Riders, boat owners and people who tie down covers need a swivel snap hook: a hook with a self-closing gate at one end and a freely turning eye at the other. A rope stays on the eye. The user pushes the hook onto a ring with one hand, often gloved, and it must stay on until the gate is pressed. The line must be able to twist without winding up or working the hook loose. A ring that jerks against the gate from inside must not open it.

The hook lives outdoors, in rain and stable damp, and gets dropped and trodden on. It is not for lifting or climbing. It has to fit the tie rings and ropes that customers already own.

We expect to sell 300,000 a year. The maker is a small-hardware shop that works from coil stock. It has no milling on this line, and no time for filing or adjusting at assembly.

| Need | Target or limit |
|---|---|
| Working load, eye to hook, no permanent set | 355 N (80 lb) |
| Tie ring, thickness of its stock | up to 9 mm |
| Rope through the eye | up to 16 mm thick |
| Eye | turns freely through full circles |
| Force at the gate's tip | at least 2 N to start, at most 10 N fully open |
| Thumb force on the fully open gate, no damage | 100 N |
| Gap between closed gate and nose | at most 1 mm |
| Overall length | at most 110 mm |
| Mass | at most 50 g |
| Neutral salt spray (ISO 9227), no red rust | 48 h |
| Factory cost | at most €0.40 |

**Design reasoning**

**What 355 N and a 9 mm ring ask of the hook**

1. **Load cases.** I design for three: 355 N between eye and bend, 100 N from a thumb on the fully open gate, and a ring jerking outward on the closed gate. I keep the gate out of the first load path, so it can be thin sheet.

2. **Body: round wire, not plate.** A hook blanked from plate needs a rectangle of about 73 x 32 mm, or 2,350 mm². The hook itself covers about 670 mm², so some 70% would be scrap, and the eye would still lack a round shank to turn on. Wire wastes almost nothing, which serves the €0.40 limit.

3. **Wire: 6.35 mm, S355 steel.** The pull acts 12.9 mm from the middle of the wire in the bend. 355 N x 12.9 mm / 25.1 mm³ gives 182 MPa. The curvature raises this by about 1.22, and direct tension adds 11 MPa: about 235 MPa against a yield of 355. With the same inside width, 5 mm wire would reach about 435 MPa and open. Wire of 8 mm would add about 15 g and pass the 50 g limit.

4. **Plated steel, not stainless.** At roughly €5/kg, 40 g of stainless takes €0.20, half the cost limit. Carbon steel takes about €0.05. I accept zinc plating and its limited life.

5. **A kink of 12 degrees.** It brings the bend's centre to 5.7 mm from the shank's axis, so the loaded hook hangs about 5 degrees off the line. With a straight back it would be about 11.

**Turning without winding up**

6. **The eye turns on the hook's own shank.** The alternative is a closed wire loop on the shank with a separate swivel link. At a bend radius of 1.5 wire diameters that loop is 25.4 mm long. Even with 10 mm taken off the shank, hook, loop and a 30.6 mm rope eye come to 59 + 25.4 + 30.6 = 115 mm, before the swivel joint between them is counted.

7. **Eye: one closed stamping in S355 strip, 2.28 mm thick.** A bent wire ring would need a weld. The bore is 21.4 mm because the riveted head stands inside it; about 19 mm stays free for the 16 mm rope. Taken as a plain ring, its crown sees 0.318 x 355 x 13 / 8.0 = 183 MPa. The foot is twisted a quarter turn into a round seat, square to the shank. Its hole leaves 5.2 mm of strip in bending. With the washer's push centred 2.7 mm to each side, the seat sees about (0.318 x 355 x 13 - 177.5 x 2.7) / 4.5 = 220 MPa.

8. **Washer and riveted head.** The seat's 5.8 mm hole runs on a 5.3 mm journal. A 6.8 mm head directly on that hole would overlap it by only 0.5 mm a side. A 10.6 mm washer overlaps it by 2.4 mm. The washer sits on the step between journal and 3.8 mm tenon, so riveting leaves the eye 0.5 mm of end play.

9. **Orbital riveting, not a press stroke.** Pressing the whole 36 mm² head at yield takes at least 12.9 kN. The journal yields at 22 mm² x 355 MPa = 7.8 kN and would swell in the seat. An orbital peen should need 6 kN at most. It must be forked, to straddle the closed ring that stands in front of the head. Force and tool are still to be tried.

**A gate that finds the nose every time**

10. **Gate: a channel in 0.91 mm DC01 strip, back outward.** It is 7.2 mm wide, and its ears stand 5.4 mm apart over a 5.2 mm flat on the hook. The wire bulges to 7.2 mm there, which leaves 18 mm² of steel beside the hinge hole.

11. **Slanted tip, lips and tongue.** Two lips turned in at the tip close on a tongue on the nose and overlap it by 2 mm. The tongue is a wedge, 2 mm thick at its corner, so a gate that arrives off centre is led to the middle. If a ring forces the lips outward by about 0.25 mm, the slanted walls bear on the nose's shoulders.

12. **Opening.** The lips slope 2 degrees, so they land flat on the spine after 35 degrees. The folded gate is up to 6.8 mm deep and leaves 10.3 mm to the nose.

13. **Spring: a hairpin leaf inside the channel.** Three turns of 0.8 mm wire round the hinge would need 2.4 mm between the ears, which means a wider gate or a flat squeezed to 2.8 mm. The leaf, 4.8 x 0.8 mm, uses room that is already there. I estimate 19 N at its foot on a 3.5 mm arm: 66 Nmm, or 2.5 N at the tip.

14. **Rivet with a shoulder, C10C steel.** The 2.7 mm shank stops against the inside of the far ear; only the 1.8 mm tail passes through. Spreading the tail cannot pinch the ears on the flat.

**How 300,000 a year are made**

- **Hook:** bent on a wire former with all bends in one plane, turned at the end, and drilled. Gripping dies coin the flat and the nose, so nothing is milled.
- **Eye:** blanked, twisted in a die, then pierced. Webs are wider than the strip is thick.
- **Washer:** one stroke of a compound die.
- **Gate:** progressive die, then the lips are closed over a mandrel that draws out through the tip.
- **Spring:** folded soft from round-edged flat wire, hardened, tempered, phosphated, oiled, and squeezed shut once to preset it. Zinc plating would risk hydrogen embrittlement.
- **Rivet:** cold headed.
- **Zinc, 8 µm:** hook, eye and washer are barrel-plated together after riveting, so the head is covered too. Gate and rivet are plated separately, before assembly.
- **Bought:** only wire and strip.

**Order of assembly**

1. Put the eye on the journal and the washer on the tenon.
2. Close the gripping dies. They reach 0.5 mm past the shoulder and back the seat and washer. If the washer passed on all 6 kN, the 10 mm² step alone would see about 590 MPa.
3. Form the head with the forked peen, then plate the unit.
4. Slide the leaf into the gate from the heel until its tail hooks over the back.
5. Put the gate over the flat with its tip inside the nose, and line up the holes with a slave pin.
6. Push the pin out with the rivet and spread the tail against a stop.
7. Check the snap and the swivel; pull-test samples.

**Check against the brief**

| Target | Verdict |
|---|---|
| 355 N, no set | To be tested. Calculated: bend 235 MPa, the eye's seat 220 and crown 183, tenon about 95 with the slanted pull, against 355 |
| 9 mm ring | Met: 10.3 mm |
| 16 mm rope | Met: about 19 mm |
| Eye turns freely | To be tested; it rests on the untried orbital riveting |
| 2 to 10 N at the tip | Missed at the worst tolerances: an estimated 1.7 N to start. Nominal 2.5 N, and 3.6 N fully open. The gate needs a deeper channel with a stronger leaf, both still to be worked out; the 9 mm ring leaves 10.3 - 9 = 1.3 mm for it. The model below has neither yet, and I hold back its release until it does |
| 100 N thumb | To be tested. Calculated: 50 N on each lip, 3 mm from its wall, gives about 110 MPa if the whole 10 mm of lip bears on the spine; 50 N on the rivet's tail gives 20 MPa |
| Ring jerking from inside | To be tested: the lips, then the slanted walls, bear on the nose |
| Dropped and trodden on | Not shown: a foot's load on the closed gate and its hinge has to be worked out, then tried with drops |
| Gap of 1 mm | Met: about 0.1 mm along the slant, 0.75 mm at the gate's back |
| 110 mm | Met: 98.3 mm |
| 50 g | Met: 40 g |
| 48 h salt spray | To be tested; the oiled leaf is the likeliest to rust, and would then need a zinc-flake coat, which brings in no hydrogen |
| €0.40 | Not costed. Wire body, plated carbon steel, one-piece eye and coined faces serve it |

**Trade-offs I accept, and one I don't yet**

- There is no lock, so a push from outside opens the gate.
- The leaf works hard: I estimate 1,290 MPa inside its fold, and 1,420 at the end of its tolerances, against an elastic limit of 1,440. In the present channel it has no more to give. The last 20 MPa are too thin a margin for an estimate, so this one stays open: the stronger leaf must be worked out with more in hand, for repeated opening too.
- An overload should open the bend first, at about 540 N, with the eye's seat not far behind.

design.py (build123d, millimetres) builds the pieces and their assembly, and ends with product, the parts list, where each made piece names the folder of its shop programs. Its other words: bodies: what moves as one, the first standing still; joins: how the copies of a body hold; joints: a tree, each at 0 in the pose drawn; flexible: thin and springy; stops: copies that meet at the end of a range; followers: pushed along until they touch; order: each copy with the way it comes from, and how far; show: about six seconds of the product at work; stands: false if it is held, hung or bolted down; mounted: what a wall, door or bench holds; set: formed after fitting; limbs: a latch, tab or flap that bends as part of its piece; carries: the load of its use; yearly: how many are made in a year; spec: the ratings, loads, sizes and flows of such a product; turn: leaves its place by turning.

FILE: design.py
"""Swivel snap hook: a wire hook with a sprung sheet-metal gate and a stamped swivel eye."""
from math import cos, pi, radians, sin, sqrt, tan

from build123d import *


# Hook: origin at the kink, shank along +x
WIRE = 6.35
SHANK, KINK_R = 17.7, 10
SPINE, SPINE_ANGLE = 33.3, 12
BEND_R = 12.9
NOSE, NOSE_ANGLE = 7.5, 17
PIVOT = (-2, 0)
FLAT_SHANK, FLAT_SPINE, FLAT_R = 2.8, 10.2, 1.5
BULGE, BULGE_SPINE = 7.2, 7.5  # the coined flat spreads the wire
FLAT_T, PIVOT_HOLE = 5.2, 2.8
TONGUE_AT, TONGUE_R, TONGUE_ANGLE = 27.6, 0.4, 10
TONGUE_T, TONGUE_TAPER = 2, 20  # thin at its corner: a wedge that leads the gate to the middle
JOURNAL_D, TENON_D, END_PLAY = 5.3, 3.8, 0.5
HEAD_D, HEAD_RIM, HEAD_H = 6.8, 0.6, 1.4  # spun by an orbital peen: a press stroke would swell the journal fast in the eye

# Eye: origin in the middle of its seat, ring toward +x
EYE_T, EYE_EDGE = 2.28, 0.5
RING_R, RING_W, RING_AT = 13, 4.6, 12.6
SEAT_D, NECK_W, NECK_R = 11, 5.2, 1.5
TWIST_FROM, TWIST_TO = 5.7, 50  # distance from the shank; angle round the ring
SEAT_HOLE = 5.8  # runs free on the journal as riveted and plated

# Washer
WASHER_D, WASHER_T = 10.6, 1.52
WASHER_HOLE = 3.9

# Gate: origin on the rivet, tip toward -x, back toward -y
GATE_ANGLE = 25
GATE_T, GATE_R = 0.91, 1.5
MOUTH, BACK = 1.6, 8.4
TIP, SCARF_ANGLE, SCARF_GAP = 27, 37, 0.15  # forced outward, the slanted tip bears on the nose's shoulders
HEEL, HEEL_NOTCH, NOTCH_ANGLE = 1, 1.5, 20
EAR_R, EAR_SLOPE, EAR_BLEND, CROTCH = 3, 25, 1.5, 6.6
LIP_FROM, LIP_AT, LIP_R, LIP_ANGLE = 20.5, 2.05, 0.7, 2  # slanted, so that the lips land flat on the spine
GATE_GAP, LIP_GAP = 5.4, 0.3
NEAR_HOLE, FAR_HOLE = 2.8, 1.9

# Rivet: its shoulder keeps the ears from pinching the flat
RIVET_HEAD_D, RIVET_HEAD_RIM, RIVET_HEAD_H = 3.6, 0.3, 0.9
RIVET_D, TAIL_D, TAIL_HEAD_D = 2.7, 1.8, 2.9

# Spring: a hairpin leaf on the gate's axes; its fold slides in under the gate's lips
LEAF_W, LEAF_T, LEAF_EDGE, LEAF_R, LEAF_TAIL = 4.8, 0.8, 0.3, 0.9, 1.2  # the tail keeps the flat wire's full width
FOLD_AT, FOLD_R, FOLD_ANGLE = 25.9, 1.1, 192
BACK_BOW, LEG_BOW = 12, 22  # degrees: both legs are bowed, so that they flex clear of the gate's back and lips
LEAF_LEG, FOOT, FOOT_ANGLE = 18.9, 1.95, 40
PRELOAD, LEAF_SWING = 5.5, 8  # degrees that the free leaf stands wider, and that the open gate folds it further

WORKING_LOAD, THUMB = 355, 100  # newtons; the hook is not for lifting or climbing

KINK = KINK_R * tan(radians(SPINE_ANGLE / 2))
BEND_ANGLE = SPINE_ANGLE + 180 + NOSE_ANGLE
JOURNAL = EYE_T + END_PLAY
WASHER_AT = SHANK + JOURNAL
GATE_W = GATE_GAP + 2 * GATE_T
BACK_FLAT = GATE_GAP - 2 * GATE_R
FLOOR = BACK - GATE_T
WALL = FLOOR - GATE_R
LIP_ROOT = GATE_T + LIP_R
SWING = GATE_ANGLE + SPINE_ANGLE - LIP_ANGLE
LEAF_SEAT = WALL + LEAF_EDGE + sqrt((GATE_R - LEAF_EDGE) ** 2 - ((LEAF_W - BACK_FLAT) / 2 - LEAF_EDGE) ** 2)  # the leaf's edges lie in the channel's corners
HEEL_LUG = sqrt(LEAF_R**2 - (LEAF_R - FLOOR + LEAF_SEAT) ** 2)  # reaches into the crook of the leaf's tail
LIFT = Pos(0, 0, SEAT_D / 2)
SPINE_PLACE = Rot(0, 0, -SPINE_ANGLE)
GATE_PLACE = Pos(PIVOT) * Rot(0, 0, GATE_ANGLE)
LIP_PLACE = Pos(-LIP_FROM, -LIP_AT) * Rot(0, 0, -LIP_ANGLE)


def scarf(depth, gap=0):
    """A point of the slant between gate and nose, on the gate's axes."""
    return Vector(-TIP - gap - (FLOOR - depth) * tan(radians(SCARF_ANGLE)), -depth)


def lip_line(depth):
    """The line along the lips that lies so deep under their outer face."""
    return Axis.X.located(LIP_PLACE * Pos(0, -depth))


def lip_end(depth, gap=0):
    """Where that line meets the slant."""
    return lip_line(depth).intersect(Axis(scarf(0, gap), scarf(FLOOR, gap) - scarf(0, gap)))


def nose_lines():
    """The tongue's outline and the shoulder beside it, on the gate's axes, from the outside inward."""
    outer = Vector(-TONGUE_AT, -BACK)
    corner = lip_line(GATE_T).intersect(Axis(outer, Vector(0, 1).rotate(Axis.Z, TONGUE_ANGLE)))
    inner = scarf(0, SCARF_GAP)
    return [outer, corner, lip_end(GATE_T, SCARF_GAP), inner], [scarf(BACK + GATE_T, SCARF_GAP), inner]


def dome(d, rim, height):
    """Half the section of a riveted head that stands on the x axis."""
    with BuildSketch() as section:
        with BuildLine():
            Polyline((0, height), (0, 0), (d / 2, 0), (d / 2, rim))
            TangentArc((0, height), (d / 2, rim), tangent=(1, 0))
        make_face()
    return section.sketch


def journal(tenon=None):
    """The shank's end: journal for the eye, tenon for the washer, riveted head. With a tenon's length: before it is riveted."""
    with BuildPart() as end:
        for d, length in ((JOURNAL_D, JOURNAL), (TENON_D, JOURNAL + (tenon or WASHER_T))):
            with BuildSketch(Plane.YZ.offset(SHANK)):
                Circle(d / 2)
            extrude(amount=length)
        if not tenon:
            with BuildSketch(Plane((WASHER_AT + WASHER_T, 0, 0), x_dir=(0, -1, 0), z_dir=(0, 0, 1))):
                add(dome(HEAD_D, HEAD_RIM, HEAD_H))
            revolve(axis=Axis.X)
    return end.part


def make_hook():
    tongue, shoulder = nose_lines()
    throat = [(-LIP_FROM, -BACK - GATE_T), (-LIP_FROM, 0)]
    with BuildPart() as hook:
        with BuildSketch(Plane.YZ.offset(SHANK)):
            Circle(WIRE / 2)
        extrude(amount=FLAT_SHANK - SHANK)
        # Bulge at the kink
        spine_plane = Plane(SPINE_PLACE * Plane.YZ.location)
        for plane, width in ((Plane.YZ.offset(FLAT_SHANK), WIRE), (spine_plane.offset(PIVOT[0]), BULGE), (spine_plane.offset(-BULGE_SPINE), WIRE)):
            with BuildSketch(plane):
                Ellipse(width / 2, WIRE / 2)
        loft()
        # Spine, bend and nose
        with BuildLine() as path:
            spine = PolarLine(plane.origin, SPINE - BULGE_SPINE, direction=-plane.z_dir)
            bend = JernArc(spine @ 1, spine % 1, BEND_R, BEND_ANGLE)
            PolarLine(bend @ 1, NOSE, direction=bend % 1)
        with BuildSketch(plane):
            Circle(WIRE / 2)
        sweep(path=path.line)
        # Flat for the gate's ears, square to the shank at one end and to the spine at the other
        for angle, end, side in ((0, FLAT_SHANK, Align.MAX), (-SPINE_ANGLE, -FLAT_SPINE, Align.MIN)):
            with BuildSketch(Plane.XZ.rotated((0, 0, angle))):
                with Locations((end, 0)), GridLocations(0, FLAT_T + WIRE, 1, 2):
                    RectangleRounded(FLAT_SPINE, WIRE, FLAT_R, align=(side, Align.CENTER))
            extrude(amount=WIRE, both=True, mode=Mode.SUBTRACT)
        with Locations(PIVOT):
            Hole(PIVOT_HOLE / 2)
        # Nose: the tapered tongue enters the gate's tip, and the gate's lips close on its inner edge
        with BuildSketch(Plane(GATE_PLACE)) as waste:
            Polygon(*tongue[::-1], *throat, align=None)
            fillet(waste.vertices().sort_by_distance(tongue[1])[0], TONGUE_R)
        extrude(amount=WIRE, both=True, mode=Mode.SUBTRACT)
        with BuildSketch(Plane(GATE_PLACE)):
            Polygon(*shoulder[::-1], *throat, align=None)
        flank = Plane(GATE_PLACE * Pos(tongue[1].X, 0, TONGUE_T / 2) * Rot(0, TONGUE_TAPER, 0))
        cheek = extrude(amount=WIRE, mode=Mode.PRIVATE).split(flank)
        add([cheek, cheek.mirror(Plane.XY)], mode=Mode.SUBTRACT)
        add(journal())
    return hook.part


def neck_sections(steps=8):
    """Plane, width and twist of the eye's strip, step by step from the seat to the ring."""
    start = Vector(0, TWIST_FROM)
    end = Vector(RING_AT, 0) + Vector(-RING_R, 0).rotate(Axis.Z, -TWIST_TO)
    middle = Edge.make_bezier(start, start + Vector(0, EYE_T / 2), end - Vector(0, EYE_T).rotate(Axis.Z, -TWIST_TO), end)
    for k in range(steps + 1):
        phase = pi / 2 * k / steps
        inward = Vector(1, 0).rotate(Axis.Z, -TWIST_TO * sin(phase))
        plane = Plane(middle @ (k / steps), x_dir=inward, z_dir=inward.rotate(Axis.Z, -90))
        yield plane, RING_W + (NECK_W - RING_W) * cos(phase) ** 4, 90 * cos(phase) ** 2


def make_eye():
    with BuildPart() as eye:
        # Seat, square to the shank
        with BuildSketch(Plane.YZ) as seat:
            Circle(SEAT_D / 2)
            Rectangle(2 * TWIST_FROM, NECK_W)
            fillet([v for v in seat.vertices() if 0 < abs(v.X) < SEAT_D / 2], NECK_R)
        extrude(amount=EYE_T / 2, both=True)
        fillet(eye.edges().filter_by(Plane.YZ) - eye.edges().filter_by(Axis.Z), EYE_EDGE)
        # Necks: a quarter turn from the seat into the ring's plane
        for plane, width, twist in neck_sections():
            with BuildSketch(plane):
                RectangleRounded(width, EYE_T, EYE_EDGE, rotation=-twist)
        mirror(loft(), about=Plane.XZ)
        # Ring
        with BuildSketch(plane):
            RectangleRounded(RING_W, EYE_T, EYE_EDGE)
        revolve(axis=Axis((RING_AT, 0, 0), (0, 0, -1)), revolution_arc=360 - 2 * TWIST_TO)
        with Locations(Plane.YZ.offset(EYE_T / 2)):
            Hole(SEAT_HOLE / 2, EYE_T)
    return eye.part


def make_washer():
    with BuildPart() as washer:
        with BuildSketch():
            Circle(WASHER_D / 2)
            Circle(WASHER_HOLE / 2, mode=Mode.SUBTRACT)
        extrude(amount=WASHER_T)
    return washer.part


def gate_side():
    """The gate seen along the rivet, without its lips."""
    crotch = Vector(-CROTCH, -MOUTH)
    throat = Vector(HEEL, -sqrt(EAR_R**2 - HEEL**2))
    with BuildSketch() as side:
        with BuildLine():
            ear = ThreePointArc(throat, (EAR_R, 0), Vector(0, EAR_R).rotate(Axis.Z, EAR_SLOPE))
            slope = PolarLine(ear @ 1, EAR_R, direction=ear % 1)
            Polyline(slope @ 1, crotch, LIP_PLACE.position, lip_line(LIP_ROOT).position, lip_end(LIP_ROOT),
                     scarf(FLOOR), (-TIP, -BACK), (HEEL, -BACK), throat)
        make_face()
        for corner in (slope @ 1, crotch, throat):
            fillet(side.vertices().sort_by_distance(corner)[0], EAR_BLEND)
    return side.sketch


def make_gate():
    with BuildPart() as gate:
        # Channel
        with BuildSketch(Plane.YZ):
            RectangleRounded(2 * BACK, GATE_W, GATE_R + GATE_T)
            RectangleRounded(2 * FLOOR, GATE_GAP, GATE_R, mode=Mode.SUBTRACT)
        extrude(amount=2 * TIP, both=True)
        extrude(gate_side(), amount=GATE_W, both=True, mode=Mode.INTERSECT)
        # Two lips close the tip
        with BuildSketch(LIP_PLACE * Plane.YZ.location):
            RectangleRounded(BACK, GATE_W, LIP_ROOT, align=(Align.MAX, Align.CENTER))
            offset(amount=-GATE_T, mode=Mode.SUBTRACT)
            Rectangle(2 * LIP_ROOT, GATE_W, mode=Mode.INTERSECT)
            Rectangle(2 * LIP_ROOT, LIP_GAP, mode=Mode.SUBTRACT)
        extrude(amount=-(lip_end(GATE_T) - lip_line(GATE_T).position).length)
        with BuildSketch():
            Polygon(scarf(0), scarf(0, TIP), scarf(FLOOR), align=None)
        extrude(amount=GATE_W, both=True, mode=Mode.SUBTRACT)
        # Notch in the heel, with a lug on which the spring's tail is hooked
        with BuildSketch(Plane.YZ.offset(-HEEL_NOTCH)):
            with Locations((-WALL, 0)):
                wide = BACK_FLAT + 2 * GATE_W / tan(radians(NOTCH_ANGLE))
                Trapezoid(wide, GATE_W, NOTCH_ANGLE, rotation=-90, align=(Align.CENTER, Align.MAX))
        extrude(amount=HEEL_NOTCH + HEEL, mode=Mode.SUBTRACT)
        with BuildSketch(Plane.YZ.offset(-HEEL_NOTCH)):
            with Locations((-BACK, 0)):
                Rectangle(GATE_T, BACK_FLAT, align=(Align.MIN, Align.CENTER))
        extrude(amount=HEEL_LUG)
        for d, way in ((NEAR_HOLE, 1), (FAR_HOLE, -1)):
            with BuildSketch():
                Circle(d / 2)
            extrude(amount=way * GATE_W, mode=Mode.SUBTRACT)
    return gate.part


def make_rivet(tail=None):
    """With a tail's length: the rivet before it is set."""
    with BuildPart() as rivet:
        with BuildSketch(Plane.XZ):
            with Locations((0, GATE_W / 2)):
                add(dome(RIVET_HEAD_D, RIVET_HEAD_RIM, RIVET_HEAD_H))
                Rectangle(RIVET_D / 2, GATE_T + GATE_GAP, align=(Align.MIN, Align.MAX))
            with Locations((0, -GATE_GAP / 2)):
                Rectangle(TAIL_D / 2, tail or GATE_T, align=(Align.MIN, Align.MAX))
            if not tail:
                with Locations((0, -GATE_W / 2)):
                    add(dome(TAIL_HEAD_D, RIVET_HEAD_RIM, RIVET_HEAD_H).mirror(Plane.XZ))
        revolve(axis=Axis.Z)
    return rivet.part


def leaf_line():
    """The leaf's middle line: the tail hooks over the gate's heel, the foot presses on the hook ahead of the rivet."""
    half = LEAF_T / 2
    tail_at = LEAF_R + half - HEEL_NOTCH
    with BuildLine():
        tail = Line((tail_at, -BACK - LEAF_TAIL), (tail_at, -LEAF_SEAT - LEAF_R))
        heel = JernArc(tail @ 1, tail % 1, LEAF_R + half, 90 - BACK_BOW / 2)
        back = JernArc(heel @ 1, heel % 1, (FOLD_AT - HEEL_NOTCH) / radians(BACK_BOW), BACK_BOW)
        fold = JernArc(back @ 1, back % 1, FOLD_R + half, -FOLD_ANGLE)
        leg = JernArc(fold @ 1, fold % 1, LEAF_LEG / radians(LEG_BOW), LEG_BOW)
        knee = JernArc(leg @ 1, leg % 1, LEAF_R + half, FOOT_ANGLE)
        foot = PolarLine(knee @ 1, FOOT, direction=knee % 1)
    return [part.edge() for part in (tail, heel, back, fold, leg, knee, foot)]


def make_spring():
    line = leaf_line()
    with BuildPart() as spring:
        with BuildSketch(Plane(line[0] @ 0, x_dir=(1, 0, 0), z_dir=line[0] % 0)):
            RectangleRounded(LEAF_T, LEAF_W, LEAF_EDGE)
        sweep(path=Wire(line))
        # The foot slides on a rounded end
        fillet(spring.faces().sort_by_distance(line[-1] @ 1)[0].edges(), LEAF_EDGE - 0.02)
    return spring.part


def on_gate(point):
    return (LIFT * GATE_PLACE * Pos(point)).position


if __name__ == "__main__":
    assembly = Compound(children=[
        LIFT * make_hook(),  # Hook-1
        LIFT * Pos(SHANK + JOURNAL / 2, 0) * make_eye(),  # Eye-1
        LIFT * Pos(WASHER_AT, 0) * Rot(0, 90, 0) * make_washer(),  # Washer-1
        LIFT * GATE_PLACE * make_gate(),  # Gate-1
        LIFT * GATE_PLACE * make_spring(),  # Spring-1
        LIFT * GATE_PLACE * make_rivet(),  # Rivet-1
    ])

HINGE = on_gate((0, 0))
FOLD = leaf_line()[3] @ 0.5
RING_CENTRE = (LIFT * Pos(SHANK + JOURNAL / 2 + RING_AT, 0)).position
BEND_CENTRE = (LIFT * SPINE_PLACE * Pos(-SPINE, -BEND_R)).position
PULL = (BEND_CENTRE - RING_CENTRE).normalized()

product = {
    "name": "Swivel snap hook",
    "yearly": 300000,
    "pieces": {
        # Hook, eye and washer are barrel-plated as one unit after riveting, zinc 8 um
        "Hook": {"folder": "hook", "material": "structural steel S355", "finish": "zinc steel", "set": True},
        "Eye": {"folder": "eye", "material": "structural steel S355", "finish": "zinc steel"},
        "Washer": {"folder": "washer", "material": "structural steel S355", "finish": "zinc steel"},
        "Gate": {"folder": "gate", "material": "steel DC01", "finish": "zinc steel"},
        # Phosphated and oiled, which looks dark brown
        "Spring": {"folder": "spring", "material": "spring steel", "finish": "blackened steel", "flexible": True},
        "Rivet": {"folder": "rivet", "material": "cold-heading steel C10C", "finish": "zinc steel", "set": True},
    },
    "bodies": {"eye": ["Eye-1"], "hook": ["Hook-1", "Washer-1"], "gate": ["Gate-1", "Rivet-1", "Spring-1"]},
    "joins": [["Hook-1", "Washer-1", "stake"], ["Rivet-1", "Gate-1", "stake"]],
    "joints": [
        {"name": "swivel", "type": "hinge", "on": "eye", "moves": "hook", "at": RING_CENTRE, "axis": [1, 0, 0]},
        {"name": "gate", "type": "hinge", "on": "hook", "moves": "gate", "at": HINGE, "axis": [0, 0, -1], "range": [0, SWING]},
    ],
    "stops": [
        {"joint": "gate", "at": 0, "between": ["Gate-1", "Hook-1"]},  # lips on the tongue; under load the slanted tip on the nose's shoulders
        {"joint": "gate", "at": SWING, "between": ["Gate-1", "Hook-1"]},  # lips on the spine
    ],
    # The gate's return spring: the hook's edge folds the preloaded leaf as the gate opens. Both legs flex; here one turns about the fold
    "limbs": [{"name": "leaf", "of": "Spring-1", "box": [[FOLD.X - LEAF_T, FOLD.Y, -LEAF_W], [0, EAR_R, LEAF_W]], "at": on_gate(FOLD), "axis": [0, 0, -1], "range": [0, LEAF_SWING]}],
    "followers": [{"joint": "leaf", "between": ["leaf", "Hook-1"], "toward": -1}],
    "order": [
        {"put": ["Hook-1"]},
        {"put": ["Eye-1"], "path": [[8, 0, 0], [0, 0, 15]]},
        {"put": ["Washer-1"], "path": [[5, 0, 0], [0, 0, 15]]},
        {"group": "gate", "steps": [
            {"put": ["Gate-1"]},
            {"put": ["Spring-1"], "from": on_gate((1, 0)) - HINGE, "travel": 30}]},
        {"put": ["@gate"], "turn": {"at": HINGE, "axis": [0, 0, -1], "angle": 30},
         "path": [(SPINE_PLACE * Pos(0, -WIRE)).position, [0, 0, 15]]},
        {"put": ["Rivet-1"], "from": [0, 0, 1], "travel": 12},
    ],
    "show": [
        {"move": {"gate": SWING}, "seconds": 1.2},
        {"move": {"gate": 0}, "seconds": 0.4},
        {"move": {"swivel": 360}, "seconds": 2.8},
        {"move": {"gate": SWING}, "seconds": 1.2},
        {"move": {"gate": 0}, "seconds": 0.4},
    ],
    "stands": False,
    "mounted": ["Eye-1"],  # it hangs freely on a rope, chain or strap
    "carries": [{"on": ["Hook-1"], "newtons": WORKING_LOAD, "way": PULL}],
    "spec": {
        "size": [100, None, None],
        "grams": 40,
        "loads": [
            {"on": "Hook-1", "newtons": WORKING_LOAD, "way": PULL, "at": BEND_CENTRE + PULL * (BEND_R - WIRE / 2)},
            {"joint": "gate", "newtons": THUMB},  # against the open stop; on the way only the leaf resists
        ],
    },
}
